Hello,

We sell motion parts online to people who build small machines and robot axes. We want our own AC servo motor with a holding brake and an encoder, about 50,000 a year.

Many will drive vertical axes. Without power the brake must hold at least 1 Nm, and the shaft may then have no more than 1.5° of play in total. The brake has its own 24 V supply and must open at 10% below that.

The drive gives 220 V three-phase. We need 200 W at 3,000 rpm, 2.24 Nm for short peaks and 6,000 rpm at most. The motor runs at its rating in 40 °C air, bolted to an aluminium plate of 250 × 250 × 6 mm. It must know its angle within one turn as soon as it is switched on, without a battery.

It has to fit existing machines: 60 mm square flange, spigot 50 h7 by 3 mm, four M5 screws on a 70 mm circle, shaft 14 h6 with its tip 30 mm from the flange face, key 5 × 5 × 20 to DIN 6885, and an M4 thread in the end. The shaft carries 245 N across, 25 mm in front of the flange, and 74 N along. With both loads at 3,000 rpm the bearings should last 15,000 hours.

Behind the flange face there is 125 mm. Only the connectors and their seats may leave the 60 mm square, on one side, up to 45 mm from the shaft axis. The limit on mass is 1.5 kg.

There is coolant around the motor and oil at the shaft, so IP67 with the plugs in. Power, brake and encoder have separate cables, which users must be able to change without opening the motor. We will have plugs made to your sockets. Motors travel singly by parcel, and bent or dirty contacts are our commonest return; they must arrive straight and clean.

We aim at €75 each, ex works. How and where it is made is up to you.

# The design

**What the shaft and the hanging load ask**

1. **Torque.** 200 W at 3,000 rpm (314 rad/s) is 0.64 Nm continuously. The peak is 2.24 Nm.

2. **Side load.** With bearing centres 8.8 and 87.5 mm behind the flange face, 245 N at 25 mm in front puts 245 × 112.5/78.7 = 350 N on the front bearing and 105 N on the rear one.

**Motor, brake and encoder in 110 mm**

3. **The brake sits between the motor and the rear bearing.** The alternative is a bearing straight behind the stator, with the brake overhung. The span then shrinks to about 46 mm, the front bearing's load rises to about 425 N, and the encoder disc ends up at least 30 mm behind its bearing. Here it is 7 mm behind.

4. **Two die-cast housings and a moulded cover.** An extruded tube needs a separate flange and bearing plate, with another joint to seal. At 50,000 a year and €75, casting flange, bearing seat and stator seat in one piece is the better course. The housings meet at 55 mm, the cover starts at 91 and ends at 110.

5. **The mounting screws set the stator's diameter.** The body's corners are cut back so that M5 cap heads, 8.5 mm across, clear it by about 0.5 mm. A 54 mm stator leaves about 2 mm of wall there; 56 mm would leave under 1 mm.

**Torque from a 54 mm stator**

6. **Twelve teeth, ten poles.** The stack is 22.8 mm long, in sheets of 0.35 mm. A one-piece lamination has to be wound through narrow slots. I split it into an inner star and an outer yoke: coils are wound on loose bobbins, pushed onto the teeth from outside and closed in by the yoke. Each has 87 turns of 0.315 mm wire, which fill 87 × 0.106 = 9.2 mm² of 13.1.

7. **Current and voltage.** I estimate 0.46 Nm/A, to be tested. Rated torque then takes 1.4 A, and copper loss is 3 × 1.4² × 5.2 Ω = 31 W cold, and over 40 W with the winding hot. At 6,000 rpm the motor generates 0.46/√3 × 628 = 167 V between lines, below the drive's 220 V.

8. **Magnets in two rows, 3° apart.** Twelve teeth and ten poles cog 60 times a turn, every 6°, so half a step between rows cancels most of it. One lamination serves both rows, turned over for the second. Each 1.4 g magnet pulls outward with about 8 N at 6,000 rpm; adhesive and a glass-fibre band hold it.

9. **Shrink fit.** The stator is 0.09 mm larger than its bore. At 140 °C the housing opens by about 0.14 mm and the stator drops in. With everything near 97 °C, about 0.05 mm of grip remains; the tolerances, still to be set, must not use it up.

**Bearings that go in with the rotor**

10. **A 6002 in front, a 6000 at the rear.** The front bearing, 32 mm outside, passes through the 32.5 mm stator bore on the rotor, so the housing's front wall needs no opening for it and no retaining ring. An 80 N wave washer loads it, against the 74 N that may pull the shaft forward. Heat takes about 5 N of that, and tolerances may take the rest; the shaft then moves 0.05 mm plus the rear bearing's own play, well within the 0.5 mm that the encoder's gap allows.

11. **The rear bearing is fixed**, between a housing shoulder and the brake's pilot. The housings' extra growth, about 0.06 mm over the span, goes into the washer and not into the encoder's gap. Under 105 N across and 154 N along, its equivalent load is about 305 N: (4,750/305)³/0.18 = 21,000 hours. The front bearing lasts longer.

12. **Shaft of C45.** Bending is about 29 MPa at the brake hub's keyway and 28 MPa at the end of the output keyway. With a notch factor of 3 that is under 90 MPa, against about 250 MPa for C45 in rotating bending: met.

**Holding without power**

13. **Springs close the brake, 24 V opens it.** A permanent-magnet brake also holds without power, but opens only within a band of voltage. Six springs give 6 × 7.4 N/mm × 3.08 mm = 137 N. Two faces at a mean radius of 16.6 mm hold 1.6 Nm at a friction of 0.35, and 1.27 Nm at 0.28.

14. **Gap of 0.12 mm.** Six spacers, ground as a set to the measured armature and disc, fix it. The hot coil at 21.6 V should pull with about 275 N, an estimate to be tested.

15. **A square hub drives the disc.** Its 0.08 mm play gives 0.7° at the shaft, and the armature's guides add 0.4°.

**Angle at switch-on**

16. **A reflective optical disc, absolute within one turn.** A magnetic encoder would sit 15 mm behind the brake's magnet. With a reflective disc, the light source and receiver are one chip on one board. A wall on the encoder base, with the board as its lid, shuts the disc in.

**Three cables, and no bent contacts**

17. **Contacts stand below their rims:** power pins by 1.3 mm, earth and brake pins by 0.7, encoder pins by 0.9. Caps cover all three sockets in transit. The earth pin is 0.6 mm taller than the phase pins, so it mates first.

18. **Few loose leads.** The phase pins are cranked inside their socket and plug into a receptacle on the stator's connection board; the brake pins plug into a block in the magnet's rim. This saves hand wiring. An earth lead with slack, the brake coil's two short leads and five encoder leads with a service loop remain. None crosses a moving joint.

19. **Seals.** A 14 × 20 × 3 lip seal faces the machine's oil. O-rings close both housing joints, at 22 to 24% squeeze, and each socket has its own ring or gasket.

**Making**

- Housings: A380, die cast with 0.4 mm stock on turned faces; draft 0.6° outside, 1.5° in the cores.
- Cover, sockets, encoder base, brake spool, brake cap and terminal block: PBT-GF30 V0, moulded. Bobbins: PPS-GF40, for the winding's heat.
- Laminations: M270-35A, stamped and insulated.
- Shaft and key: C45, fits ground. Encoder hub: 6061-T6, turned.
- Brake body and hub: sintered steel. Armature and plate: DC01, blanked and ground flat. Friction disc: phenolic, hot pressed, faced and broached. Spacers: cold formed and ground. Brake springs: spring steel, coiled.
- Contact pins: brass, headed or bent, gilded. Gaskets: NBR. Power and encoder caps: TPE. Circuit boards: FR4.
- Bought: bearings, winding wire, resin, magnets, washer, seals, code disc, receptacle, inserts, screws, warning label.

**Assembly and service**

1. Bond the star and yoke, fit wound bobbins and yoke, solder on the connection board, pot.
2. Stack the brake and check its gap.
3. Build the rotor; press on brake hub and front bearing. Slide on the brake, held open, then press on the rear bearing. Add the brake housing and screw the brake to it.
4. Shrink the stator into its housing, lay in the washer, guide in the rotor and fit four tie screws.
5. Screw down the earth lug; plug in the power and brake sockets from above.
6. Fit encoder base, hub and disc; centre the disc under a camera and bond it. Fit board, plug and cover.
7. Press in seal and key, test, cap, stick on the hot-surface mark.

For service, the encoder is reached by four cover screws. With the key and the tie screws out, rotor, bearings and brake leave together to the rear.

**Check against the brief**

- Mounting face, shaft, key and thread: met, with flange 60 mm, spigot 50 h7 × 3 mm, four M5 on 70 mm, shaft 14 h6 × 30 mm, key 5 × 5 × 20 and M4.
- Length 110 mm of 125, connector height 40.8 mm of 45 with caps, mass 1.3 kg of 1.5: met.
- 200 W, 2.24 Nm, 6,000 rpm: to be tested.
- Holding 1 Nm: met by calculation, 1.27 Nm at low friction. Play: met as drawn, 1.1° of 1.5°; 0.04 mm more in the square hub's fit would use up the rest, so its tolerances have to be fixed before release.
- Opening at 21.6 V: to be tested.
- Bearing life: 21,000 hours of fatigue life by calculation, against 15,000; a grease for about 97 °C is to be specified and its life tested.
- Angle within a turn, no battery: met. Turns are not counted.
- Separate cables, changed from outside: met.
- Contacts straight and clean on arrival: to be tested in a parcel trial; recesses and caps guard them.
- Rated duty at 40 °C: to be tested. I expect up to 152 °C at the winding's hottest point, against 155 °C for class F, and 97 °C at the housings, which leaves the NBR seals little margin; friction takes the lip seal past NBR's usual 100 °C, so it must change to FKM. Metal that hot burns at a touch: a hot-surface mark, a yellow triangle 16.5 mm wide, therefore sits in front of the power socket, on the side where hands go to the plugs, and the manual must require a guard that lets air through wherever hands can reach. The guard holds back some heat and the winding has only 3 °C to spare, so the rated duty has to be tested with it on as well. If the winding gets too hot, the stack must grow; 15 mm of length is free.
- IP67: to be tested.
- €75: not costed yet; that must be done before release. Cast housings, plug-in phase pins and one rotor lamination for both rows serve it.

The brake should lift up to a gap of 0.25 mm, which leaves 0.13 mm for wear and tolerance. It is for holding, not for regular stopping.

design.py (build123d, millimetres) builds the pieces and their assembly, and ends with product, the parts list, where each made piece names the folder of its shop programs. Its other words: bodies: what moves as one, the first standing still; joins: how the copies of a body hold; joints: a tree, each at 0 in the pose drawn; after: joints that move first; flexible: thin and springy; stops: copies that meet at the end of a range; springs: their two ends; cables: drawn only; order: each copy with the way it comes from, and how far; show: about six seconds of the product at work; stands: false if it is held, hung or bolted down; mounted: what a wall, door or bench holds; part_of: the larger machine; in_place: wound, tied or threaded where it sits; yearly: how many are made in a year; spec: the ratings, loads, sizes and flows of such a product; drives: what moves each axis; tools: tool points with their payload. Part 1 of 2:

FILE: design.py
"""200 W AC servo motor with holding brake and optical encoder, 60 mm flange."""
from functools import cache
from math import atan2, cos, degrees, dist, radians, sin, tan

from build123d import *


# The motor's own frame: z runs back from the flange face (a "station" is such a z), y is up,
# and x points left as seen from the shaft.

# ---- Threads: pitch and tap drill; clearance holes
PITCH = {2: 0.4, 2.5: 0.45, 3: 0.5, 4: 0.7}
TAP_DRILL = {2: 1.6, 2.5: 2.05, 3: 2.5, 4: 3.3}
CLEAR = {2: 2.2, 2.2: 2.4, 2.5: 2.7, 3: 3.4, 5: 5.5}
DRILL_POINT, JIG_DRILL_POINT = 140, 118
PLASTIC_PILOT = 1.85
LEAD_IN = 0.4

# ---- Flange: the usual 60 mm servo face, pilot 50 h7, four M5 on a 70 circle
FRAME = 60
FLANGE_T, FLANGE_R, FLANGE_EDGE = 7.5, 5, 0.8
BOLT_CIRCLE = 70
PILOT_D, PILOT_H = 50, 3
RECESS_D, RECESS_FLOOR_D, RECESS_FLOOR = 37, 34, 0.8
SEAL_BOSS_D, SEAL_FACE = 22.6, -1.8
RIB_COUNT, RIB_W, RIB_H = 12, 1.6, 0.4

# ---- Body
DRAFT, CORE_DRAFT, MOULD_DRAFT = 0.6, 1.5, 1
STOCK = 0.4
RELIEF, RELIEF_R, EDGE_R = 20, 2.6, 1.8
SEAM_1, SEAM_2, LENGTH = 55, 91, 110
TIE_AT, TIE_SEAT = (-16.5, 26), 60
CHANNEL_R = 2.9
DOWEL_AT, DOWEL_D, DOWEL_L, DOWEL_GRIP = (-16.5, -26), 2.5, 6, 0.02
COVER_SCREW_AT = (-10.8, 26.6)
WARNING, WARNING_AT = (18, 15.6, 0.1), 19.5  # hot-surface label: width and height before its corners are rounded, thickness; station of its middle

# ---- Bearings (ISO 15) and seal: bore, outside, width
# The front bearing passes through the stator on the rotor, and floats against the wave washer; the rear one, next to the
# encoder, is fixed. Under 245 N across and 74 N along, each lasts over 20,000 hours at 3000 rpm
FRONT_BEARING, FRONT_BEARING_AT = (15, 32, 9), 4.3
REAR_BEARING, REAR_BEARING_AT = (10, 26, 8), 83.5
FRONT_BEARING_END = FRONT_BEARING_AT + FRONT_BEARING[2]
REAR_BEARING_END = REAR_BEARING_AT + REAR_BEARING[2]
SEAL_D, SEAL_W = 20, 3
WALL_HOLE_D = 19
WAVE, WAVE_H = (26.5, 31.4, 0.5), 1.5  # bore, outside, strip; height as fitted
FRONT_FLOOR = FRONT_BEARING_AT - WAVE_H
FRONT_BOSS_D, FRONT_BOSS_END = 38.5, 12.2

# ---- Stator: 12 teeth on a star, closed by a yoke
SHEET, SHEETS, STACK = 0.35, 64, 22.8
SHEET_PITCH = STACK / SHEETS  # a sheet with its insulation and bond
STACK_AT = 16.8
STATOR_D, STATOR_BORE, SHRINK_FIT = 54, 32.5, 0.09
TEETH, FIRST_TOOTH = 12, 15
TOOTH_W, TOOTH_ROOT, TOOTH_TIP, BRIDGE = 4, 17.05, 24.9, 0.4
YOKE_IN = 24.4
BOBBIN_H, BOBBIN_L, BOBBIN_WALL = 7.25, 31, 0.8
BOBBIN_FLANGE_W = (8.9, 12.1)
BOBBIN_BORE = (TOOTH_W + 0.2, STACK + 0.3)
BARREL = (BOBBIN_BORE[0] + 2 * BOBBIN_WALL, BOBBIN_BORE[1] + 2 * BOBBIN_WALL)
BARREL_R = 0.8
# Each coil has 87 turns of 0.315 wire in layers, 0.367 at most over its grade 2 enamel: 9.2 of the coil's 13.1 mm2.
# Neighbouring coils stand 0.6 apart, and resin fills the gap
WIRE_D, COIL_BUILD = 0.315, (1.55, 3.1)
PIN_BAR, WIRE_SLOT = (7.6, 3.1, 2.2), 1  # the bar at the outer flange's rear end; the slot that leads the winding's start in
TERMINAL_PIN, TERMINAL_PIN_X, TERMINAL_PIN_SUNK = (0.6, 5), 2.6, 2.2
WAIST = (0.1, 0.6)  # depth and length of the groove that anchors a moulded-in contact
TERMINAL_PIN_Z = BOBBIN_H - BOBBIN_WALL + PIN_BAR[2] / 2
FOOT, FOOT_X = (1.2, 1), 4.4  # width and height of the two feet that carry the connection board
LINK_BOARD_D, LINK_BOARD_BORE, LINK_BOARD_T = 52, 33.4, 1.2
LINK_BOARD_AT = STACK_AT + (STACK + BOBBIN_L) / 2 + FOOT[1]
POTTING_D, POTTING_BORE, POTTING_COVER = (50.4, 53.4), 32.8, 1.1  # outside before and behind the stack; over the board
TOOTH_ANGLES = [FIRST_TOOTH + 360 / TEETH * k for k in range(TEETH)]
# The receptacle on the connection board, which the power socket's pins plug into: width, height, thickness
PHASE_PITCH = 4
RECEPTACLE, RECEPTACLE_AT, RECEPTACLE_TOP, RECEPTACLE_DEPTH = (12, 4.8, 3), 48.6, 21.6, 3.8
TERMINALS = [(PHASE_PITCH * (k - 1), 18) for k in range(3)]  # its legs: U, V, W
RECEPTACLE_WALL, RECEPTACLE_NEST = 0.9, 2  # resin round it, and above its mouth

# ---- Rotor: 10 poles in two staggered rows
POLES, STAGGER = 10, 3
CORE_FLAT, CORE_BORE = 13.5, 16
STACKING_R, STACKING_D = 10.7, 2
MAGNET_W, MAGNET_T, MAGNET_EDGE, MAGNET_L = 8.4, 2.25, 1.2, 11.3
BAND_T = 0.15

# ---- Shaft: end 14 h6 with key DIN 6885, 5 x 5 x 20, and an M4 thread
SHAFT_D, SHAFT_OUT = 14, 30
KEY_W, KEY_L, KEYWAY_DEPTH, KEY_HOLE = 5, 20, 3, 7
KEYWAY_W = KEY_W - 0.04  # P9, at its tight end
TIP_THREAD = 15
SHAFT_STEP_AT, CORE_SEAT_END, HUB_SEAT_END = 3.5, 40.5, 57
COLLAR_D, NECK_D, HUB_BORE, BRAKE_NECK_D, STUB_D = 18.5, 15, 13, 12, 8
SHAFT_END, STUB_THREAD = 96.5, 7.5
K5, PRESS, SLIP = 0.01, 0.02, 0.02  # fits, on the shaft's diameter
KNURL = 0.09  # the core's seat, ground over the knurl's crests
HUB_KEY, HUB_KEYWAY = (3, 6), (1.8, 1.4)  # DIN 6885 A: width, length; depth in shaft and hub

# ---- Brake housing inside
SPIGOT_L, SPIGOT_PLAY = 4.5, 0.04
BRAKE_ROOM_D, BRAKE_FLOOR = 50.3, 87
REAR_BOSS_D, BRAKE_BOSS_D = 31, 6.5
LOBE_CORE_AT, LOBE_CORE_D, LOBE_CORE = (14.6, 24.6), 4, 10
FRONT_ORING, FRONT_GROOVE = (52, 1), (52.44, 1.5, 52.6)  # bore, cord; groove diameter, width, station
REAR_SPIGOT_D, REAR_FACE = 40, 95
REAR_ORING, REAR_GROOVE = (37.5, 1.5), (37.7, 2, 92.8)

# ---- Spring-applied brake
BRAKE_D, BRAKE_BORE, BRAKE_L, BRAKE_SEAT = 48, 13, 21.5, 82
BEARING_PLAY = 0.05  # between the brake's pilot and the rear bearing's outer ring, which it retains
BRAKE_PILOT_L = REAR_BEARING_AT - BEARING_PLAY - BRAKE_SEAT
PILOT_RELIEF_D, PILOT_RELIEF = 21, 0.6  # clear of the inner ring
COIL_ROOM = (24.4, 36.4, 18)
BRAKE_CIRCLE = 42.2
BRAKE_CLOCK = 90  # the terminal block faces the brake socket
SPRING_ANGLE, SPACER_ANGLE, MOUNT_ANGLE = 0, 90, 30
BRAKE_GAP = 0.12
ARMATURE_T, ARMATURE_BORE = 3.2, 14
DISC_D, DISC_T, DISC_RELIEF_D, DISC_RELIEF = 36.4, 3, 30, 0.2
DISC_BOSS_D, DISC_BOSS_L = 27.6, 2
PLATE_D, PLATE_T, PLATE_BORE = 49.7, 2.1, 28.6  # the plate shuts the brake's room, and keeps its dust from the motor
PLATE_PLAY = 0.8  # on the diameter, in the housing's turned mouth
SPACER_D, SPACER_BORE, GUIDE_NOTCH, FREE_NOTCH = 5, 3.2, 5.15, 5.6
SPACER_L = BRAKE_GAP + ARMATURE_T + DISC_T
SPRINGS, SPRING_D, SPRING_WIRE, SPRING_COILS, SPRING_FREE = 6, 4, 0.7, 9, 13.2
SPRING_POCKET_D, SPRING_POCKET = 4.2, 10
SPRING_FITTED = SPRING_POCKET + BRAKE_GAP
# A square hub: its play lets the braked shaft turn 0.7 degrees, and the armature's guides 0.4 more
HUB_AF, HUB_R, HUB_L, HUB_AT, HUB_PLAY = 19, 3, 7, 49.3, 0.08
HUB_KEY_AT = HUB_AT + HUB_L / 2
POLE_FACE = BRAKE_SEAT - BRAKE_L
ARMATURE_AT = POLE_FACE - BRAKE_GAP - ARMATURE_T
DISC_AT = ARMATURE_AT - DISC_T
PLATE_AT = DISC_AT - PLATE_T
SPOOL_BORE, SPOOL_BARREL, SPOOL_D, SPOOL_L, SPOOL_WALL = 24.6, 26.7, 36.1, 17.7, 0.95
SPOOL_AT = POLE_FACE + COIL_ROOM[2] - SPOOL_L
BRAKE_COIL_D = 35.7
BLOCK_D, BLOCK_L, BLOCK_TOP, BLOCK_PLAY = 7.2, 3.6, 23, 0.1  # the terminal block's hole; its top is measured from the axis
PIN_SOCKET_D = 1.8

# ---- Encoder
ENCODER_D, BASE_T, BASE_BORE, BASE_PILOT_L, BASE_PILOT_PLAY = 38.4, 2.5, 15, 1.5, 0.1
BASE_SCREW_R, BASE_SCREW_ANGLE = 17, 20
POST_R, POST_ANGLE, POST_D, POST_H = 16.3, 105, 4.8, 7
SHROUD_BORE, SHROUD_D, SHROUD_GAP = 27.6, 30, 0.1  # the wall round the code disc ends just under the board
PEG_R, PEG_ANGLE, PEG_D, PEG_BOSS_D, PEG_PLAY = 15.5, 122, 1.5, 3, 0.05
ENCODER_BOARD_T, BOARD_NOTCH = 1.6, (8.5, 12.6)
ENCODER_BOARD_AT = REAR_FACE + POST_H
CODE_HUB_AT, CODE_HUB_D, CODE_HUB_WEB, CODE_HUB_POCKET_D = REAR_BEARING_END, 13, 1.5, 6
CODE_FLANGE_D, CODE_FLANGE_T = 14, 1.2
CODE_DISC, CODE_DISC_PLAY = (10, 26, 1), 0.2  # the play lets its tracks be centred before it is bonded
# The reflective sensor iC-PZ2656 reads within 0.4 of its place and 0.5 of its gap
TRACK_R, SENSOR_ANGLE, SENSOR_H, SENSOR_GAP = 10.7, 270, 0.9, 1.75
CODE_DISC_AT = ENCODER_BOARD_AT - SENSOR_H - SENSOR_GAP - CODE_DISC[2]
HEADER_AT, HEADER, PLUG, PLUG_BACK = (-10.6, 7.15), (7, 5.35, 2.9), (5.6, 5, 1.9), (6, 1, 2.8)  # Molex Pico-Clasp, 5 poles

# ---- Encoder cover
COVER_WALL, COVER_SEAT, COVER_SHOULDER, COVER_END_R = 1.8, 94.5, 101, 3
SCREW_POCKET = (-7.6, 23.5)
COVER_BEVEL = [(-20.6, 22), (-21.8, 18.4, 2), (-27.4, 16.2, 4), (-30.5, 11.5), (-30.5, 22)]
COVER_BOSS = [(1.5, 22), (17, 22), (19, 25.1), (23.5, 26.7), (23.5, 34), (1.5, 34)]
COVER_BOSS_L = 12
COVER_POCKET = [(13.9, 27.2), (-5.8, 27.2), (-5.8, 8), (21.8, 8), (21.2, 17.5), (17, 20.5)]
DUCT = (9, 5)

# ---- Sockets. Each stands on a pad: z up, y to the rear, x to the right as seen from the shaft
POWER_PAD = Plane((0, 29.1, 41), (-1, 0, 0), (0, 1, 0))
BRAKE_PAD = Plane((3, 28.9, 75), (-1, 0, 0), (0, 1, 0))
ENCODER_PAD = Plane((12.5, 31.7, 97.5), (-1, 0, 0), (0, 1, 0))
GASKET_T, GASKET_W, GASKET_R, REBATE, REBATE_W = 1.3, 1, 0.4, 1, 1.4
PIN_D, PIN_COLLAR_D, PIN_COLLAR_T, PIN_COLLAR_SUNK = 1, 1.5, 0.4, 0.7
EARTH_PIN, BRAKE_PIN, SIGNAL_PIN = (5.4, 5.6), (9, 3.2), (3.8, 2.4)  # tail and contact lengths
POWER_CONTACT, POWER_PIN_RUN, POWER_PIN_R = 5, 1.8, 1.5  # contact length, height of the run in the base, bends
INSERT = (3, 3)  # for the plugs' M2 screws
CAP_GRIP = 0.2  # a side

POWER_BASE, POWER_BASE_R = (32, 23, 3.2), 2
POWER_PAD_SIZE, PAD_R = (33.5, 24.5), 2.5
POWER_SCREWS = [(-14, -9.3), (14, -9.3), (13, 9.3), (-13, 9.3)]
POWER_ROOM, POWER_ROOM_CORNER = (27.2, 18, 2.35), 5
POWER_WINDOW, POWER_WINDOW_AT, POWER_WINDOW_R = (16, 17.2), (0.8, 0.6), 2.5
POWER_WINDOW_DEPTH = 5
TOWER_AT, TOWER, TOWER_EARS, TOWER_WALL, TOWER_FLOOR = (2.5, -2.8), (17.5, 13, 7.5), (26.6, 5.2), 1.2, 4.4
INSERT_PITCH = 21.2
*POWER_PINS, EARTH_PIN_AT = [(TOWER_AT[0] + PHASE_PITCH * (1.5 - k), TOWER_AT[1]) for k in range(4)]  # U, V, W; earth
POWER_LEGS = [(-x, RECEPTACLE_AT - POWER_PAD.origin.Z) for x, y in TERMINALS]  # where the cranked pins come down
PIN_SHEATH, SHEATH_BOTTOM, SHEATH_PLAY = 2.8, 0.4, 0.2  # the plastic round the cranked pins
EARTH_AT, LUG_T, LUG_L = (-10.6, 2.7), 0.4, 6
POWER_CAP_WALL, POWER_CAP_WINGS, POWER_CAP_TAB = 1, (30, 7.4), (3.4, 6.8)

BRAKE_BASE, BRAKE_BASE_FLATS = (27, 17, 2.6), (17, 4.5)
BRAKE_PAD_MARGIN, PRY_NOTCH = 0.5, (4.5, 0.8, 1.2)
BRAKE_SCREWS = [(-10, 0), (10, 0)]  # they hold the cap, or the plug
BRAKE_SOCKET_SCREWS, SUNK_HEAD = [(-7.6, -4.6), (7.6, 4.6)], (3.8, 1.4)  # under the cap
BRAKE_WINDOW_D, WELL_D, WELL_BORE, WELL_FLOOR, WELL_BOTTOM = 10, 9.8, 7.4, 0.1, -1.7
BRAKE_WINDOW_DEPTH = 6.5
BRAKE_PINS = [(-1.5, 0), (1.5, 0)]
SOCKET_ORING, ORING_REBATE = (10, 1), 0.75
BRAKE_CAP_T, BRAKE_CAP_INSET, BRAKE_CAP_CROWN = 1, 0.6, (15, 15, 2.5)

ENCODER_BASE = (22, 10, 2.1)
ENCODER_SCREWS, ENCODER_INSERTS = [(-8.2, -2.6), (8.2, 2.6)], [(-8.1, 2.2), (8.1, -2.2)]
ENCODER_TOWER, ENCODER_EARS = (11.4, 9.2, 5), (21.2, 4.9)
ENCODER_WELL, ENCODER_FLOOR, ENCODER_SPIGOT = (9.4, 6.4), 1.7, 0.6
ENCODER_PINS = [(2.2 * (1.5 - k), 1) for k in range(4)] + [(2.2 * (1 - k), -1) for k in range(3)]
ENCODER_CAP, ENCODER_CAP_TOP = (25, 13, 5.5), 1


# ---------------------------------------------------------------- sketches and tools
def polar(r, angle):
    return r * cos(radians(angle)), r * sin(radians(angle))


def circle_of(r, count, start=0):
    return [polar(r, start + 360 / count * k) for k in range(count)]


def fourfold(*points):
    """The points, and the same again after each quarter turn."""
    turns = [(1, 0), (0, 1), (-1, 0), (0, -1)]
    return [(x * c - y * s, x * s + y * c, *rest) for c, s in turns for x, y, *rest in points]


def slope(length, angle):
    return length * tan(radians(angle))


def outline(corners, plane=Plane.XY):
    """A closed outline through (x, y) or (x, y, corner radius)."""
    points = [c[:2] for c in corners]
    if sum(a[0] * b[1] - a[1] * b[0] for a, b in zip(points, points[1:] + points[:1])) < 0:
        points.reverse()
    with BuildSketch(plane) as sketch:
        Polygon(*points, align=None)
        for radius in sorted({c[2] for c in corners if len(c) > 2}):
            spots = [c[:2] for c in corners if c[2:] == (radius,)]
            fillet([v for v in sketch.vertices() if any(dist((v.X, v.Y), p) < 0.001 for p in spots)], radius)
    return sketch.sketch


def half_section(corners):
    """(radius, z) corners, to be revolved about z."""
    return outline(corners, Plane.XZ)


def rounded(size, radius, z=0, at=(0, 0), plane=Plane.XY, grow=0):
    with BuildSketch(plane.offset(z)) as sketch:
        with Locations(at):
            RectangleRounded(size[0] + 2 * grow, size[1] + 2 * grow, radius)
    return sketch.sketch


def discs(d, z=0, at=((0, 0),), plane=Plane.XY, bore=0):
    with BuildSketch(plane.offset(z)) as sketch:
        with Locations(*at):
            Circle(d / 2)
            if bore:
                Circle(bore / 2, mode=Mode.SUBTRACT)
    return sketch.sketch


def octagon_corners(size, flats):
    """A rectangle with its corners cut back to the given flats."""
    (a, b), (c, d) = [v / 2 for v in size[:2]], [v / 2 for v in flats]
    return [(a, d), (c, b), (-c, b), (-a, d), (-a, -d), (-c, -b), (c, -b), (a, -d)]


def octagon(size, flats, radius, z=0, grow=0):
    with BuildSketch(Plane.XY.offset(z)) as sketch:
        add(outline([(*p, radius) for p in octagon_corners(size, flats)]))
        if grow:
            offset(amount=grow)
    return sketch.sketch


def cross(main, wings, radii, z=0, at=(0, 0), grow=0):
    """A block with a wing to each side; radii of the block's, the inner and the wings' corners."""
    (a, b), (c, d) = [v / 2 + grow for v in main[:2]], [v / 2 + grow for v in wings]
    quarter = [(c, d, radii[2]), (a, d, radii[1]), (a, b, radii[0])]
    half = quarter + [(-x, y, r) for x, y, r in reversed(quarter)]
    return outline([(at[0] + s * x, at[1] + s * y, r) for s in (1, -1) for x, y, r in half], Plane.XY.offset(z))


def drafted(sketch, amount, angle=MOULD_DRAFT):
    """An extrusion whose walls lean in by the draft angle."""
    prisms = []
    for face in sketch.faces():
        plane = Plane(face)
        with BuildPart() as prism:
            extrude(face, amount, plane.z_dir)
            draft(prism.faces().filter_by(lambda f: abs(f.normal_at().dot(plane.z_dir)) < 0.5), plane, angle)
        prisms += prism.solids()
    return Part(prisms)


def rod(d, start, end):
    with BuildPart() as piece:
        extrude(discs(d, plane=Plane(start, z_dir=Vector(end) - Vector(start))), dist(start, end))
    return piece.part


def waist(d, z):
    with BuildPart() as groove:
        extrude(discs(d + 1, z, bore=d - 2 * WAIST[0]), WAIST[1] / 2, both=True)
    return groove.part


def point_length(d, point=DRILL_POINT):
    return slope(d / 2, 90 - point / 2)


def drill_depth(m, depth):
    """Depth of the tap drill's full diameter under a thread."""
    return depth + 1.75 * PITCH[m]


def drilled_hole(d, depth, point=DRILL_POINT):
    with BuildPart() as hole:
        revolve(half_section([(0, 0), (d / 2, 0), (d / 2, -depth), (0, -depth - point_length(d, point))]), Axis.Z)
    return hole.part


def tapped_hole(m, depth):
    with BuildPart() as hole:
        add(drilled_hole(TAP_DRILL[m], drill_depth(m, depth)))
        extrude(discs(m), -depth)
    return hole.part


def facing_front(points, z):
    return [Location((x, y, z), (180, 0, 0)) for x, y in points]


def facing_rear(points, z):
    return [Location((x, y, z)) for x, y in points]


def on_pad(pad, points, z=0):
    return [pad.location * Location((x, y, z)) for x, y in points]


def inset(station):
    """How far the draft has drawn the skin in at a station."""
    return slope(station - FLANGE_EDGE, DRAFT)


def body_section(station):
    """The square with its four corners relieved for the mounting screws."""
    i = inset(station)
    h, r = FRAME / 2 - i, RELIEF - i
    return outline(fourfold((h, r, EDGE_R - i), (r, r, RELIEF_R + i), (r, h, EDGE_R - i)), Plane.XY.offset(station))


def channel_section(station):
    """The same with a channel for the head of each tie screw."""
    i, j = inset(station), inset(station) - inset(TIE_SEAT)
    h, r = FRAME / 2 - i, RELIEF - i
    x, y = TIE_AT[0] + CHANNEL_R + j, TIE_AT[1] - CHANNEL_R - j
    quarter = [(x, h, EDGE_R - i), (x, y, CHANNEL_R + j), (2 - RELIEF, y, 3), (-1 - RELIEF, r, 3), (-h, r, EDGE_R - i)]
    return outline(fourfold(*quarter), Plane.XY.offset(station))


MOUNTING_HOLES = circle_of(BOLT_CIRCLE / 2, 4, 45)
TIE_HOLES, COVER_HOLES = fourfold(TIE_AT), fourfold(COVER_SCREW_AT)
BRAKE_HOLES = circle_of(BRAKE_CIRCLE / 2, 3, BRAKE_CLOCK + MOUNT_ANGLE)
SPRING_HOLES = circle_of(BRAKE_CIRCLE / 2, SPRINGS, SPRING_ANGLE)
SPACER_HOLES = circle_of(BRAKE_CIRCLE / 2, 3, SPACER_ANGLE)
MOUNT_HOLES = circle_of(BRAKE_CIRCLE / 2, 3, MOUNT_ANGLE)
BASE_HOLES, POSTS = circle_of(BASE_SCREW_R, 3, BASE_SCREW_ANGLE), circle_of(POST_R, 3, POST_ANGLE)
PEGS = circle_of(PEG_R, 2, PEG_ANGLE)
BRAKE_PAD_CORNERS = octagon_corners([v + 2 * BRAKE_PAD_MARGIN for v in BRAKE_BASE], [v + BRAKE_PAD_MARGIN for v in BRAKE_BASE_FLATS])
# Size and depth of the blind threads
TIE_THREAD, SOCKET_THREAD, BRAKE_THREAD = (3, 8), (2, 3.5), (3, 6)
CAP_THREAD, COVER_THREAD, BASE_THREAD, PLATE_THREAD = (2, 3.4), (2.5, 5.3), (2, 4.2), (3, 6.5)
DOWEL_HOLE = DOWEL_L / 2 + 1


# ---------------------------------------------------------------- housings and cover
@cache
def stator_casting():
    end = SEAM_1 + STOCK
    seat, bore, boss = FRONT_BEARING[1] / 2 - STOCK, STATOR_D / 2 - STOCK, FRONT_BOSS_D / 2
    seat_floor = FRONT_FLOOR + STOCK
    with BuildPart() as casting:
        add(drafted(body_section(FLANGE_EDGE), end - FLANGE_EDGE, DRAFT))
        flange = rounded((FRAME, FRAME), FLANGE_R, FLANGE_EDGE)
        add(drafted(flange, FLANGE_T - FLANGE_EDGE, DRAFT))
        loft([flange, rounded((FRAME, FRAME), FLANGE_R - FLANGE_EDGE - STOCK, -STOCK, grow=-FLANGE_EDGE - STOCK)])
        # Pilot, ring recess, seal boss and ribs
        pilot = PILOT_D / 2 + STOCK
        revolve(half_section([(0, 0), (0, -PILOT_H), (pilot, -PILOT_H), (pilot + 0.2, 0)]), Axis.Z)
        recess = [(0, -PILOT_H), (RECESS_D / 2 + 0.6, -PILOT_H), (RECESS_D / 2 - 0.2, 0.4 - PILOT_H, 1),
                  (RECESS_FLOOR_D / 2, RECESS_FLOOR, 0.8), (SEAL_BOSS_D / 2 + 0.3, RECESS_FLOOR, 0.8),
                  (SEAL_BOSS_D / 2, SEAL_FACE, 0.5), (0, SEAL_FACE)]
        revolve(half_section(recess), Axis.Z, mode=Mode.SUBTRACT)
        with BuildSketch(Plane.XY.offset(RECESS_FLOOR)):
            with PolarLocations((RECESS_D + SEAL_BOSS_D) / 4, RIB_COUNT):
                Rectangle((RECESS_D - SEAL_BOSS_D) / 2, RIB_W)
        extrude(amount=-RIB_H)
        # Stator room, bearing boss and shaft hole
        room = [(0, SEAL_FACE), (WALL_HOLE_D / 2 - STOCK - 0.4, SEAL_FACE), (WALL_HOLE_D / 2 - STOCK, seat_floor),
                (seat - 0.5, seat_floor, 0.8), (seat, FRONT_BOSS_END), (boss, FRONT_BOSS_END, 0.8),
                (boss + 0.7, FRONT_FLOOR, 1.5), (bore - slope(end - FRONT_FLOOR, CORE_DRAFT), FRONT_FLOOR, 1.5),
                (bore, end), (0, end)]
        revolve(half_section(room), Axis.Z, mode=Mode.SUBTRACT)
    return casting.part


# Turned inside of the stator housing, from the rear to the front
STATOR_SEAT = [(STATOR_D / 2 + LEAD_IN, SEAM_1), (STATOR_D / 2, SEAM_1 - 1), (STATOR_D / 2, STACK_AT),
               (STATOR_D / 2 - 2, STACK_AT)]
FRONT_SEAT = [(FRONT_BEARING[1] / 2 + LEAD_IN, FRONT_BOSS_END), (FRONT_BEARING[1] / 2, FRONT_BOSS_END - LEAD_IN),
              (FRONT_BEARING[1] / 2, FRONT_FLOOR), (WALL_HOLE_D / 2, FRONT_FLOOR)]
SEAL_SEAT = [(WALL_HOLE_D / 2, SEAL_FACE + SEAL_W), (SEAL_D / 2, SEAL_FACE + SEAL_W), (SEAL_D / 2, SEAL_FACE + 0.5),
             (SEAL_D / 2 + 0.2, SEAL_FACE)]
PILOT_FACE = [(PILOT_D / 2 - 0.5, -PILOT_H), (PILOT_D / 2, 0.5 - PILOT_H), (PILOT_D / 2, 0), (FRAME * 0.7, 0)]


def make_stator_housing():
    with BuildPart() as housing:
        add(stator_casting())
        revolve(half_section([*PILOT_FACE, (FRAME * 0.7, -PILOT_H)]), Axis.Z, mode=Mode.SUBTRACT)
        split(bisect_by=Plane.XY.offset(SEAM_1), keep=Keep.BOTTOM)
        bores = [(0, SEAM_1), *STATOR_SEAT, *FRONT_SEAT, *SEAL_SEAT, (0, SEAL_FACE)]
        revolve(half_section(bores), Axis.Z, mode=Mode.SUBTRACT)
        with Locations(*facing_front(MOUNTING_HOLES, 0)):
            CounterSinkHole(CLEAR[5] / 2, CLEAR[5] / 2 + LEAD_IN, FLANGE_T + 1, 90)
        with Locations(*facing_rear(TIE_HOLES, SEAM_1)):
            add(tapped_hole(*TIE_THREAD), mode=Mode.SUBTRACT)
        with Locations((*DOWEL_AT, SEAM_1)):
            add(drilled_hole(DOWEL_D - 0.2, DOWEL_HOLE), mode=Mode.SUBTRACT)
            Hole((DOWEL_D - DOWEL_GRIP) / 2, DOWEL_HOLE - 0.6)
        # Pad, window and threads for the power socket and the earth lug
        extrude(rounded(POWER_PAD_SIZE, PAD_R, plane=POWER_PAD), 2, mode=Mode.SUBTRACT)
        extrude(rounded(POWER_WINDOW, POWER_WINDOW_R, at=POWER_WINDOW_AT, plane=POWER_PAD), -POWER_WINDOW_DEPTH, mode=Mode.SUBTRACT)
        with Locations(*on_pad(POWER_PAD, POWER_SCREWS)):
            add(tapped_hole(*SOCKET_THREAD), mode=Mode.SUBTRACT)
        extrude(discs(3, at=[EARTH_AT], plane=POWER_PAD), -7, mode=Mode.SUBTRACT)
    return housing.part


@cache
def brake_casting():
    front, rear = SEAM_1 - SPIGOT_L - STOCK, REAR_FACE + STOCK
    seat, seat_floor = REAR_BEARING[1] / 2 - STOCK, REAR_BEARING_END - STOCK
    boss_top = BRAKE_SEAT - STOCK
    with BuildPart() as casting:
        add(drafted(body_section(SEAM_1 - STOCK), TIE_SEAT - SEAM_1 + STOCK, DRAFT))
        add(drafted(channel_section(TIE_SEAT), SEAM_2 + STOCK - TIE_SEAT, DRAFT))
        for d, root, tip in ((STATOR_D, SEAM_1, front), (REAR_SPIGOT_D, SEAM_2, rear)):
            revolve(half_section([(0, root), (d / 2 + STOCK + 0.2, root), (d / 2 + STOCK, tip), (0, tip)]), Axis.Z)
        # Brake room, bearing boss and shaft hole
        room = [(0, front), (BRAKE_ROOM_D / 2, front),
                (BRAKE_ROOM_D / 2 - slope(BRAKE_FLOOR - front, CORE_DRAFT), BRAKE_FLOOR, 1.5),
                (REAR_BOSS_D / 2 + 0.5, BRAKE_FLOOR, 1.5), (REAR_BOSS_D / 2, boss_top), (seat, boss_top),
                (seat - 0.55, seat_floor, 0.8), (WALL_HOLE_D / 2 - STOCK, seat_floor),
                (WALL_HOLE_D / 2 - STOCK - 0.4, rear), (0, rear)]
        revolve(half_section(room), Axis.Z, mode=Mode.SUBTRACT)
        # Three bosses that carry the brake, each tied to the bearing boss by a rib
        floor = Plane((0, 0, BRAKE_FLOOR + 0.5), (1, 0, 0), (0, 0, -1))
        for r, length, width, top in ((BRAKE_CIRCLE / 2 + 1, BRAKE_BOSS_D + 3, BRAKE_BOSS_D + 1, boss_top),
                                      (REAR_BOSS_D / 2 + 2, 7, 3, BRAKE_SEAT + 2)):
            with BuildSketch(floor, mode=Mode.PRIVATE) as feet:
                with PolarLocations(r, 3, -BRAKE_CLOCK - MOUNT_ANGLE):
                    SlotOverall(length, width)
            add(drafted(feet.sketch, BRAKE_FLOOR + 0.5 - top, 3))
        # The thick lobes are cored out from the rear, under the cover
        with Locations(*facing_front(fourfold(LOBE_CORE_AT), SEAM_2 + STOCK)):
            add(drafted(discs(LOBE_CORE_D), LOBE_CORE, CORE_DRAFT), mode=Mode.SUBTRACT)
    return casting.part


# Turned faces of the brake housing
FRONT_SPIGOT = [((STATOR_D - SPIGOT_PLAY) / 2 - 0.3, SEAM_1 - SPIGOT_L), ((STATOR_D - SPIGOT_PLAY) / 2, SEAM_1 - SPIGOT_L + 0.5),
                ((STATOR_D - SPIGOT_PLAY) / 2, SEAM_1), (FRAME * 0.62, SEAM_1)]
REAR_SPIGOT = [(REAR_SPIGOT_D / 2 - 0.1 - LEAD_IN, REAR_FACE), (REAR_SPIGOT_D / 2 - 0.1, REAR_FACE - LEAD_IN),
               (REAR_SPIGOT_D / 2 - 0.1, SEAM_2), (FRAME * 0.62, SEAM_2)]
PLATE_ROOM_D = PLATE_D + PLATE_PLAY
PLATE_ROOM = [(PLATE_ROOM_D / 2 + 0.3, SEAM_1 - SPIGOT_L), (PLATE_ROOM_D / 2, SEAM_1 - SPIGOT_L + 0.3), (PLATE_ROOM_D / 2, SEAM_1),
              (PLATE_ROOM_D / 2 - 0.6, SEAM_1 + 0.6)]
BRAKE_SEAT_D = BRAKE_D + 0.5
REAR_SEAT = [(REAR_BEARING[1] / 2 + LEAD_IN, BRAKE_SEAT), (REAR_BEARING[1] / 2, BRAKE_SEAT + LEAD_IN),
             (REAR_BEARING[1] / 2, REAR_BEARING_END), (WALL_HOLE_D / 2, REAR_BEARING_END),
             (WALL_HOLE_D / 2, REAR_FACE + 1)]


def make_brake_housing():
    with BuildPart() as housing:
        add(brake_casting())
        for face, beyond in ((FRONT_SPIGOT, SEAM_1 - SPIGOT_L - 1), (REAR_SPIGOT, REAR_FACE + 1)):
            revolve(half_section([(0, beyond), (0, face[0][1]), *face, (face[-1][0], beyond)]), Axis.Z, mode=Mode.SUBTRACT)
        revolve(half_section([(0, PLATE_ROOM[0][1]), *PLATE_ROOM, (0, PLATE_ROOM[-1][1])]), Axis.Z, mode=Mode.SUBTRACT)
        seats = [(0, BRAKE_SEAT - 1), (BRAKE_SEAT_D / 2, BRAKE_SEAT - 1), (BRAKE_SEAT_D / 2, BRAKE_SEAT), *REAR_SEAT,
                 (0, REAR_FACE + 1)]
        revolve(half_section(seats), Axis.Z, mode=Mode.SUBTRACT)
        for d, width, station in (FRONT_GROOVE, REAR_GROOVE):
            extrude(discs(d + 4, station, bore=d), width / 2, both=True, mode=Mode.SUBTRACT)
        extrude(discs(CLEAR[3], SEAM_1, TIE_HOLES), TIE_SEAT - SEAM_1, mode=Mode.SUBTRACT)
        with Locations(*facing_front([DOWEL_AT], SEAM_1)):
            add(drilled_hole(DOWEL_D + 0.1, DOWEL_HOLE), mode=Mode.SUBTRACT)
        with Locations(*facing_front(BRAKE_HOLES, BRAKE_SEAT)):
            add(tapped_hole(*BRAKE_THREAD), mode=Mode.SUBTRACT)
        with Locations(*facing_rear(COVER_HOLES, SEAM_2)):
            add(tapped_hole(*COVER_THREAD), mode=Mode.SUBTRACT)
        with Locations(*facing_rear(BASE_HOLES, REAR_FACE)):
            add(tapped_hole(*BASE_THREAD), mode=Mode.SUBTRACT)
        # Pad, window and threads for the brake socket
        extrude(outline([(*p, PAD_R) for p in BRAKE_PAD_CORNERS], BRAKE_PAD), 2, mode=Mode.SUBTRACT)
        extrude(discs(BRAKE_WINDOW_D, plane=BRAKE_PAD), -BRAKE_WINDOW_DEPTH, mode=Mode.SUBTRACT)
        with Locations(*on_pad(BRAKE_PAD, BRAKE_SCREWS + BRAKE_SOCKET_SCREWS)):
            add(tapped_hole(*CAP_THREAD), mode=Mode.SUBTRACT)
    return housing.part


@cache
def cover_skin():
    with BuildPart() as skin:
        add(drafted(channel_section(SEAM_2), COVER_SHOULDER - SEAM_2, DRAFT))
        # Pockets for the screw heads, and the bevel at the other end of each lobe
        x, y = SCREW_POCKET
        for corners in ([(x, 32), (x, y, 2.8), (-17, y), (-17, 32)], COVER_BEVEL):
            cutter = drafted(outline(corners, Plane.XY.offset(COVER_SEAT)), 8, -MOULD_DRAFT)
            with PolarLocations(0, 4):
                add(cutter, mode=Mode.SUBTRACT)
        # Cup over the encoder
        r = REAR_SPIGOT_D / 2 + COVER_WALL
        revolve(half_section([(0, COVER_SEAT), (r, COVER_SEAT), (r - slope(LENGTH - COVER_SEAT, MOULD_DRAFT), LENGTH, COVER_END_R),
                              (0, LENGTH)]), Axis.Z)
        # Boss for the encoder socket
        add(drafted(outline([(*p, 1) for p in COVER_BOSS], Plane.XY.offset(SEAM_2)), COVER_BOSS_L, DRAFT))
        split(bisect_by=ENCODER_PAD, keep=Keep.BOTTOM)
    return skin.part


@cache
def cover_room():
    """What the core forms: the encoder's room with the O-ring's seat, and the pockets in the lobes."""
    r, end = REAR_SPIGOT_D / 2, LENGTH - COVER_WALL
    with BuildPart() as room:
        revolve(half_section([(0, SEAM_2), (r + 0.3, SEAM_2), (r, SEAM_2 + 0.6), (r - 0.03, COVER_SEAT),
                              (r - slope(end - COVER_SEAT, MOULD_DRAFT), end, COVER_END_R - COVER_WALL), (0, end)]), Axis.Z)
        with BuildSketch(Plane.XY.offset(SEAM_2), mode=Mode.PRIVATE) as pockets:
            with PolarLocations(0, 4):
                add(outline(COVER_POCKET))
            Circle(r + COVER_WALL, mode=Mode.SUBTRACT)
            with Locations((ENCODER_PAD.origin.X, ENCODER_PAD.origin.Y)):
                Rectangle(DUCT[0] + 2.6, 22, align=(Align.CENTER, Align.MAX), mode=Mode.SUBTRACT)
                Rectangle(ENCODER_BASE[0] - 1.6, 6.1, align=(Align.CENTER, Align.MAX), mode=Mode.SUBTRACT)
            fillet(pockets.vertices(), 0.6)
        add(drafted(pockets.sketch, COVER_SHOULDER - COVER_WALL - SEAM_2))
    return room.part


@cache
def cover_duct():
    """What the slide forms: the duct for the leads and two screw holes."""
    down = Plane(ENCODER_PAD.origin, (1, 0, 0), (0, -1, 0))
    with BuildPart() as duct:
        add(drafted(rounded(DUCT, 1, plane=down), 22, DRAFT))
        extrude(discs(PLASTIC_PILOT, at=ENCODER_SCREWS, plane=ENCODER_PAD), -5)
    return duct.part


def cover_holes():
    return drafted(discs(CLEAR[2.5] + 0.1, SEAM_2, COVER_HOLES), COVER_SEAT - SEAM_2)


def make_encoder_cover():
    with BuildPart() as cover:
        add(cover_skin())
        add(cover_room(), mode=Mode.SUBTRACT)
        add(cover_duct(), mode=Mode.SUBTRACT)
        add(cover_holes(), mode=Mode.SUBTRACT)
    return cover.part


# ---------------------------------------------------------------- stator
def round_the_teeth(corners):
    """The corners of one tooth pitch, repeated round the stator."""
    turns = [polar(1, 360 / TEETH * k) for k in range(TEETH)]
    return [(x * c - y * s, x * s + y * c, *rest) for c, s in turns for x, y, *rest in corners]


STAR = round_the_teeth([(TOOTH_ROOT, -TOOTH_W / 2), (TOOTH_TIP - SLIP, -TOOTH_W / 2, 0.2), (TOOTH_TIP - SLIP, TOOTH_W / 2, 0.2),
                        (TOOTH_ROOT, TOOTH_W / 2), polar(STATOR_BORE / 2 + BRIDGE, 180 / TEETH)])
YOKE_NOTCH = TOOTH_W + 2 * SLIP
YOKE = round_the_teeth([(YOKE_IN, -YOKE_NOTCH / 2), (TOOTH_TIP, -YOKE_NOTCH / 2, 0.2), (TOOTH_TIP, YOKE_NOTCH / 2, 0.2),
                        (YOKE_IN, YOKE_NOTCH / 2), (YOKE_IN, slope(YOKE_IN, 180 / TEETH))])
CORE = [(*p, 0.3) for p in circle_of(CORE_FLAT / cos(radians(180 / POLES)), POLES, 180 / POLES)]
ON_TOOTH = [Rot(0, 0, a) * Plane((TOOTH_ROOT, 0, STACK / 2), (0, 1, 0), (1, 0, 0)).location for a in TOOTH_ANGLES]
PIN_FEET = [(x, BOBBIN_L / 2 - TERMINAL_PIN_SUNK, TERMINAL_PIN_Z) for x in (-TERMINAL_PIN_X, TERMINAL_PIN_X)]
ON_BAR = [Location(foot, (-90, 0, 0)) for foot in PIN_FEET]
COIL_ENDS = [[tuple((place * pin).position)[:2] for pin in ON_BAR] for place in ON_TOOTH]
COIL_END_HOLE, TERMINAL_HOLE = 0.85, 0.9
STACKING_HOLES = circle_of(STACKING_R, 2, STAGGER / 2)


def make_star_lamination():
    with BuildPart() as sheet:
        extrude(outline(STAR), SHEET)
        Hole(STATOR_BORE / 2)
    return sheet.part


def make_yoke_lamination():
    with BuildPart() as sheet:
        extrude(discs(STATOR_D + SHRINK_FIT), SHEET)
        extrude(outline(YOKE), SHEET, mode=Mode.SUBTRACT)
    return sheet.part


@cache
def bobbin_form():
    """The bobbin without its holes; z runs outward along the tooth, and y to the rear."""
    flange = BOBBIN_H - BOBBIN_WALL
    with BuildPart() as form:
        extrude(rounded(BARREL, BARREL_R), BOBBIN_H)
        for width, z in zip(BOBBIN_FLANGE_W, (0, flange)):
            extrude(rounded((width, BOBBIN_L), 1, z), BOBBIN_WALL)
        # The bar for the two pins, and the feet that hold the connection board off the winding
        extrude(rounded(PIN_BAR, 0.3, flange, (0, (BOBBIN_L - PIN_BAR[1]) / 2)), PIN_BAR[2])
        with BuildSketch(Plane.XY.offset(flange)):
            with Locations((-FOOT_X, BOBBIN_L / 2), (FOOT_X, BOBBIN_L / 2)):
                Rectangle(FOOT[0], 2 * FOOT[1])
        extrude(amount=BOBBIN_WALL)
    return form.part


def wire_slot():
    with BuildPart() as slot:
        with Locations((0, BARREL[1] / 2, BOBBIN_H - BOBBIN_WALL)):
            Box(WIRE_SLOT, (BOBBIN_L - BARREL[1]) / 2, PIN_BAR[2], align=(Align.CENTER, Align.MIN, Align.MIN))
    return slot.part


def bobbin_opening():
    with BuildSketch() as opening:
        Rectangle(*[v + 2 * slope(BOBBIN_H, DRAFT) for v in BOBBIN_BORE])
    return drafted(opening.sketch, BOBBIN_H - BOBBIN_WALL + PIN_BAR[2], DRAFT)


def make_bobbin():
    with BuildPart() as bobbin:
        add(bobbin_form())
        add([bobbin_opening(), wire_slot()], mode=Mode.SUBTRACT)
        with Locations(*ON_BAR):
            add(make_terminal_pin(), mode=Mode.SUBTRACT)
    return bobbin.part


def make_terminal_pin():
    with BuildPart() as pin:
        extrude(discs(TERMINAL_PIN[0]), TERMINAL_PIN[1])
        chamfer(pin.edges().sort_by(Axis.Z)[-1], 0.15)
        add(waist(TERMINAL_PIN[0], TERMINAL_PIN_SUNK / 2), mode=Mode.SUBTRACT)
    return pin.part


WRAP_D, WRAP_L = TERMINAL_PIN[0] + 2 * WIRE_D, 0.9


@cache
def winding():
    with BuildPart() as form:
        loft([rounded(BARREL, BARREL_R + build, z, grow=build) for build, z in zip(COIL_BUILD, (BOBBIN_WALL, BOBBIN_H - BOBBIN_WALL))])
    return form.part


def make_coil():
    """The start runs from its pin down the flange's slot to the barrel, the finish from the last layer to the other pin."""
    end, top, x, z = BOBBIN_L / 2 + 0.3, BOBBIN_H - BOBBIN_WALL - 0.3, TERMINAL_PIN_X, TERMINAL_PIN_Z
    first = BARREL[1] / 2 + 0.2
    start = [(0, first, top), (0, first, z), (0, end, z), (-x, end, z)]
    finish = [(x, end - 1.2, top), (x, end, top), (x, end, z)]
    with BuildPart() as coil:
        add(winding())
        extrude(rounded(BARREL, BARREL_R), BOBBIN_H, mode=Mode.SUBTRACT)
        # The two ends are drawn square and their wraps as rings
        for path in (start, finish):
            for a, b in zip(path, path[1:]):
                with Locations((Vector(a) + Vector(b)) / 2):
                    Box(*[abs(u - v) + WIRE_D for u, v in zip(a, b)])
        for x, y, z in PIN_FEET:
            add(rod(WRAP_D, (x, BOBBIN_L / 2, z), (x, BOBBIN_L / 2 + WRAP_L, z)))
            add(rod(TERMINAL_PIN[0], (x, BOBBIN_L / 2, z), (x, BOBBIN_L / 2 + WRAP_L, z)), mode=Mode.SUBTRACT)
    return coil.part


def receptacle_outline(z, grow=0, taller=0):
    with BuildSketch(Plane.XY.offset(z)) as sketch:
        with Locations((0, RECEPTACLE_TOP - RECEPTACLE[1])):
            Rectangle(RECEPTACLE[0] + 2 * grow, RECEPTACLE[1] + taller, align=(Align.CENTER, Align.MIN))
    return sketch.sketch


def make_phase_receptacle():
    """It stands in the motor's frame; its contact springs are left undrawn."""
    front = RECEPTACLE_AT - RECEPTACLE[2] / 2
    with BuildPart() as receptacle:
        extrude(receptacle_outline(front), RECEPTACLE[2])
        extrude(discs(TERMINAL_HOLE - 0.2, front, TERMINALS), LINK_BOARD_AT - 0.5 - front)
        with Locations(*[Location((x, RECEPTACLE_TOP, RECEPTACLE_AT), (-90, 0, 0)) for x, y in TERMINALS]):
            CounterSinkHole(PIN_D / 2, PIN_D / 2 + 0.5, RECEPTACLE_DEPTH, 90)
    return receptacle.part


def make_potting():
    """Resin round the coils and over both faces of the connection board; it stands in the motor's frame."""
    front, end = STACK_AT + (STACK - BOBBIN_L) / 2, STACK_AT + STACK
    back, seat = LINK_BOARD_AT + LINK_BOARD_T + POTTING_COVER, RECEPTACLE_AT - RECEPTACLE[2] / 2
    inner, cap = TOOTH_ROOT + 1.4, LINK_BOARD_AT - FOOT[1] / 2
    with BuildPart() as resin:
        revolve(half_section([(inner, front), (POTTING_D[0] / 2, front), (POTTING_D[0] / 2, end), (POTTING_D[1] / 2, end),
                              (POTTING_D[1] / 2, back), (POTTING_BORE / 2, back), (POTTING_BORE / 2, cap), (inner, cap)]), Axis.Z)
        with BuildSketch(Plane.XY.offset(STACK_AT)):
            Circle(STATOR_D / 2)
            RegularPolygon(YOKE_IN, TEETH, major_radius=False, rotation=FIRST_TOOTH + 180 / TEETH, mode=Mode.SUBTRACT)
        extrude(amount=STACK, mode=Mode.SUBTRACT)
        # A boss round the receptacle, with a pocket over its mouth that takes the end of the power socket's sheath
        extrude(receptacle_outline(back - 0.5, RECEPTACLE_WALL, RECEPTACLE_NEST), seat + RECEPTACLE[2] + RECEPTACLE_WALL - back + 0.5)
        extrude(receptacle_outline(seat, taller=PHASE_PITCH * 2), RECEPTACLE[2], mode=Mode.SUBTRACT)
        extrude(discs(TERMINAL_HOLE - 0.2, seat, TERMINALS), LINK_BOARD_AT - 0.5 - seat, mode=Mode.SUBTRACT)
        extrude(discs(LINK_BOARD_D, LINK_BOARD_AT, bore=LINK_BOARD_BORE), LINK_BOARD_T, mode=Mode.SUBTRACT)
        tooth = extrude(rounded(BOBBIN_BORE, 0.05), BOBBIN_H + 0.1, mode=Mode.PRIVATE)
        wound = bobbin_form() + winding() + make_coil() + tooth + [pin * make_terminal_pin() for pin in ON_BAR]
        with Locations(*[Pos(0, 0, STACK_AT) * place for place in ON_TOOTH]):
            add(wound, mode=Mode.SUBTRACT)
    return resin.part


def make_connection_board():
    with BuildPart() as board:
        extrude(discs(LINK_BOARD_D, bore=LINK_BOARD_BORE), LINK_BOARD_T)
        with Locations(*[end for ends in COIL_ENDS for end in ends]):
            Hole(COIL_END_HOLE / 2)
        with Locations(*TERMINALS):
            Hole(TERMINAL_HOLE / 2)
    return board.part


# ---------------------------------------------------------------- rotor
# The shaft's steps: diameter
SHAFT_STEPS = [(SHAFT_D, -SHAFT_OUT, SHAFT_STEP_AT), (FRONT_BEARING[0] + K5, SHAFT_STEP_AT, FRONT_BEARING_END),
               (COLLAR_D, FRONT_BEARING_END, STACK_AT), (CORE_BORE + KNURL, STACK_AT, CORE_SEAT_END), (NECK_D, CORE_SEAT_END, HUB_AT),
               (HUB_BORE + PRESS, HUB_AT, HUB_SEAT_END), (BRAKE_NECK_D, HUB_SEAT_END, REAR_BEARING_AT),
               (REAR_BEARING[0] + K5, REAR_BEARING_AT, REAR_BEARING_END - 0.3), (STUB_D - SLIP, REAR_BEARING_END - 0.3, SHAFT_END)]
TIP_CHAMFER, STEP_CHAMFER = 0.5, 0.2
TIP_CENTRE, STUB_CENTRE = 5, 3.6
HUB_KEY_SEAT = Plane((0, HUB_BORE / 2 - HUB_KEYWAY[0], HUB_KEY_AT), (0, 0, 1), (0, 1, 0))


def make_shaft():
    with BuildPart() as shaft:
        for d, start, end in SHAFT_STEPS:
            extrude(discs(d, start), end - start)
        for d, start, end in SHAFT_STEPS:
            z = start if start < STACK_AT else end
            edge = shaft.edges().filter_by(GeomType.CIRCLE).filter_by(lambda e: abs(e.radius - d / 2) + abs(e.arc_center.Z - z) < 0.001)
            chamfer(edge, TIP_CHAMFER if z in (-SHAFT_OUT, SHAFT_END) else STEP_CHAMFER)
        with BuildSketch(Plane((0, SHAFT_D / 2 - KEYWAY_DEPTH, -SHAFT_OUT), (0, 0, 1), (0, 1, 0))):
            SlotOverall(2 * KEY_L, KEYWAY_W)
        extrude(amount=KEY_W, mode=Mode.SUBTRACT)
        with BuildSketch(HUB_KEY_SEAT):
            SlotOverall(HUB_KEY[1], HUB_KEY[0])
        extrude(amount=HUB_KEY[0], mode=Mode.SUBTRACT)
        with Locations(*facing_front([(0, 0)], -SHAFT_OUT)):
            add(tapped_hole(4, TIP_THREAD), mode=Mode.SUBTRACT)
            CounterSinkHole(1, TIP_CENTRE / 2, 3, 60)
        with Locations((0, 0, SHAFT_END)):
            add(tapped_hole(3, STUB_THREAD), mode=Mode.SUBTRACT)
            CounterSinkHole(1, STUB_CENTRE / 2, 3, 60)
    return shaft.part


def make_key():
    """x runs back from the shaft's tip. The M3 hole takes a jacking screw."""
    r = KEY_W / 2
    with BuildPart() as key:
        with BuildSketch():
            with BuildLine():
                Polyline((KEY_L - r, r), (0, r), (0, -r), (KEY_L - r, -r))
                ThreePointArc((KEY_L - r, -r), (KEY_L, 0), (KEY_L - r, r))
            make_face()
        extrude(amount=KEY_W)
        with Locations((KEY_HOLE, 0)):
            Hole(3 / 2)
    return key.part


def make_rotor_lamination():
    """The holes for the stacking pins lie half the stagger off a flat: the rear half of the core is turned over on the same pins."""
    with BuildPart() as sheet:
        extrude(outline(CORE), SHEET)
        Hole(CORE_BORE / 2)
        with Locations(*STACKING_HOLES):
            Hole(STACKING_D / 2)
    return sheet.part


def make_magnet():
    with BuildPart() as magnet:
        with BuildSketch():
            with BuildLine():
                Polyline((MAGNET_EDGE, MAGNET_W / 2), (0, MAGNET_W / 2), (0, -MAGNET_W / 2), (MAGNET_EDGE, -MAGNET_W / 2))
                ThreePointArc((MAGNET_EDGE, -MAGNET_W / 2), (MAGNET_T, 0), (MAGNET_EDGE, MAGNET_W / 2))
            make_face()
        extrude(amount=MAGNET_L / 2, both=True)
    return magnet.part


def make_ring(bore, outside, length):
    with BuildPart() as ring:
        extrude(discs(outside, bore=bore), length)
    return ring.part

def make_magnet_band():
    crown = 2 * (CORE_FLAT + MAGNET_T)
    return make_ring(crown, crown + 2 * BAND_T, STACK)


# ---------------------------------------------------------------- brake
BRAKE_PILOT_D = REAR_BEARING[1] - 0.06
BRAKE_END = BRAKE_L + BRAKE_PILOT_L
BRAKE_BACK = [(BRAKE_PILOT_D / 2 - 0.3, BRAKE_END), (BRAKE_PILOT_D / 2, BRAKE_END - 0.3),
              (BRAKE_PILOT_D / 2, BRAKE_L), (BRAKE_D / 2 - 0.5, BRAKE_L), (BRAKE_D / 2, BRAKE_L - 0.5)]
BRAKE_RECESS = [(PILOT_RELIEF_D / 2, BRAKE_END), (PILOT_RELIEF_D / 2, BRAKE_END - PILOT_RELIEF), (BRAKE_BORE / 2, BRAKE_END - PILOT_RELIEF)]
BLOCK_HOLE, BLOCK_HOLE_DEPTH = (BRAKE_D / 2, -BRAKE_PAD.origin.X, BRAKE_PAD.origin.Z - POLE_FACE), 7.2


def make_brake_body():
    """The pole face is z = 0, and the terminal block faces along x."""
    with BuildPart() as body:
        revolve(half_section([(BRAKE_BORE / 2, 0), *reversed(BRAKE_RECESS), *BRAKE_BACK, (BRAKE_D / 2, 0)]), Axis.Z)
        extrude(discs(COIL_ROOM[1], bore=COIL_ROOM[0]), COIL_ROOM[2], mode=Mode.SUBTRACT)
        extrude(discs(SPRING_POCKET_D, at=SPRING_HOLES), SPRING_POCKET, mode=Mode.SUBTRACT)
        with Locations(*MOUNT_HOLES):
            Hole(SPACER_BORE / 2)
        with Locations(*facing_front(SPACER_HOLES, 0)):
            add(tapped_hole(*PLATE_THREAD), mode=Mode.SUBTRACT)
        with Locations(Location(BLOCK_HOLE, (0, 90, 0))):
            add(drilled_hole(BLOCK_D, BLOCK_HOLE_DEPTH, JIG_DRILL_POINT), mode=Mode.SUBTRACT)
    return body.part


def make_terminal_block():
    """It carries the two sockets in which the brake coil ends."""
    with BuildPart() as block:
        add(drafted(discs(BLOCK_D - BLOCK_PLAY), -BLOCK_L, -DRAFT))
        chamfer(block.edges().sort_by(Axis.Z)[0], 0.3)
        with Locations(*BRAKE_PINS):
            Hole(PIN_SOCKET_D / 2 - WAIST[0])
            add(make_pin_socket(), mode=Mode.SUBTRACT)
    return block.part


def make_pin_socket():
    # Its contact spring is left undrawn
    with BuildPart() as socket:
        extrude(discs(PIN_SOCKET_D), -BLOCK_L)
        extrude(discs(PIN_SOCKET_D + 0.6), 0.5)
        add(waist(PIN_SOCKET_D, -BLOCK_L / 2), mode=Mode.SUBTRACT)
        with Locations((0, 0, 0.5)):
            CounterSinkHole(PIN_D / 2, PIN_D / 2 + 0.5, BLOCK_L + 0.1, 90)
    return socket.part


def spool_form():
    bore, barrel, rim = 0, SPOOL_BARREL / 2, SPOOL_D / 2
    with BuildPart() as form:
        revolve(half_section([(bore, 0), (rim, 0), (rim, SPOOL_WALL - 0.15), (barrel, SPOOL_WALL), (barrel, SPOOL_L - SPOOL_WALL),
                              (rim, SPOOL_L - SPOOL_WALL + 0.15), (rim, SPOOL_L), (bore, SPOOL_L)]), Axis.Z)
    return form.part


def spool_opening():
    with BuildPart() as opening:
        add(drafted(discs(SPOOL_BORE + 2 * slope(SPOOL_L, DRAFT)), SPOOL_L, DRAFT))
    return opening.part


def make_brake_spool():
    with BuildPart() as spool:
        add(spool_form())
        add(spool_opening(), mode=Mode.SUBTRACT)
    return spool.part


def make_brake_coil():
    return make_ring(SPOOL_BARREL, BRAKE_COIL_D, SPOOL_L - 2 * SPOOL_WALL)


def notches(width, angle):
    """Three slots from the brake's screw circle out through the rim."""
    with BuildSketch() as sketch:
        with PolarLocations(BRAKE_CIRCLE / 2 + 3, 3, angle):
            SlotCenterToCenter(6, width)
    return sketch.sketch


def make_armature():
    with BuildPart() as armature:
        extrude(discs(BRAKE_D, bore=ARMATURE_BORE), ARMATURE_T)
        extrude(notches(GUIDE_NOTCH, SPACER_ANGLE), ARMATURE_T, mode=Mode.SUBTRACT)
        extrude(notches(FREE_NOTCH, MOUNT_ANGLE), ARMATURE_T, mode=Mode.SUBTRACT)
    return armature.part


def make_brake_plate():
    with BuildPart() as plate:
        extrude(discs(PLATE_D, bore=PLATE_BORE), PLATE_T)
        with Locations(*SPACER_HOLES, *MOUNT_HOLES):
            Hole(SPACER_BORE / 2)
    return plate.part


DISC_HOLE, DISC_HOLE_R, DISC_LEAD_IN = HUB_AF + HUB_PLAY, HUB_R - 0.2, 0.6


def make_friction_disc(stock=0):
    """The boss reaches into the plate's bore, and leads the hub in."""
    r, relief, boss, top = DISC_D / 2, DISC_RELIEF_D / 2, DISC_BOSS_D / 2, DISC_T + stock
    with BuildPart() as disc:
        revolve(half_section([(0, -DISC_BOSS_L), (boss - 0.05, -DISC_BOSS_L), (boss, DISC_RELIEF), (relief - 0.5, DISC_RELIEF),
                              (relief, -stock), (r, -stock), (r - 0.1, top), (relief, top),
                              (relief - 0.5, DISC_T - DISC_RELIEF), (0, DISC_T - DISC_RELIEF)]), Axis.Z)
        size = (DISC_HOLE, DISC_HOLE)
        extrude(rounded(size, DISC_HOLE_R - stock, -DISC_BOSS_L, grow=-stock), DISC_T + DISC_BOSS_L, mode=Mode.SUBTRACT)
        add(drafted(rounded(size, DISC_HOLE_R + DISC_LEAD_IN, -DISC_BOSS_L, grow=DISC_LEAD_IN), DISC_LEAD_IN + 1, 45), mode=Mode.SUBTRACT)
    return disc.part


def hub_outline(z=0, grow=0):
    """A square, with a corner over the keyway."""
    with BuildSketch(Plane.XY.offset(z)) as sketch:
        RectangleRounded(HUB_AF + 2 * grow, HUB_AF + 2 * grow, HUB_R + grow, rotation=45)
    return sketch.sketch


def hub_opening(bore, z=0):
    with BuildSketch(Plane.XY.offset(z)) as sketch:
        Circle(bore / 2)
        RectangleRounded(HUB_KEY[0] + SLIP, HUB_BORE / 2 + HUB_KEYWAY[1], 0.15, align=(Align.CENTER, Align.MIN))
    return sketch.sketch


def make_brake_hub(bore=HUB_BORE):
    with BuildPart() as hub:
        extrude(hub_outline(), HUB_L - LEAD_IN)
        add(drafted(hub_outline(HUB_L - LEAD_IN, -0.15), LEAD_IN, 45))
        extrude(hub_opening(bore), HUB_L, mode=Mode.SUBTRACT)
    return hub.part


def make_hub_key():
    with BuildPart() as key:
        with BuildSketch():
            SlotOverall(HUB_KEY[1], HUB_KEY[0])
        extrude(amount=HUB_KEY[0])
    return key.part


def make_spacer():
    return make_ring(SPACER_BORE, SPACER_D, SPACER_L)
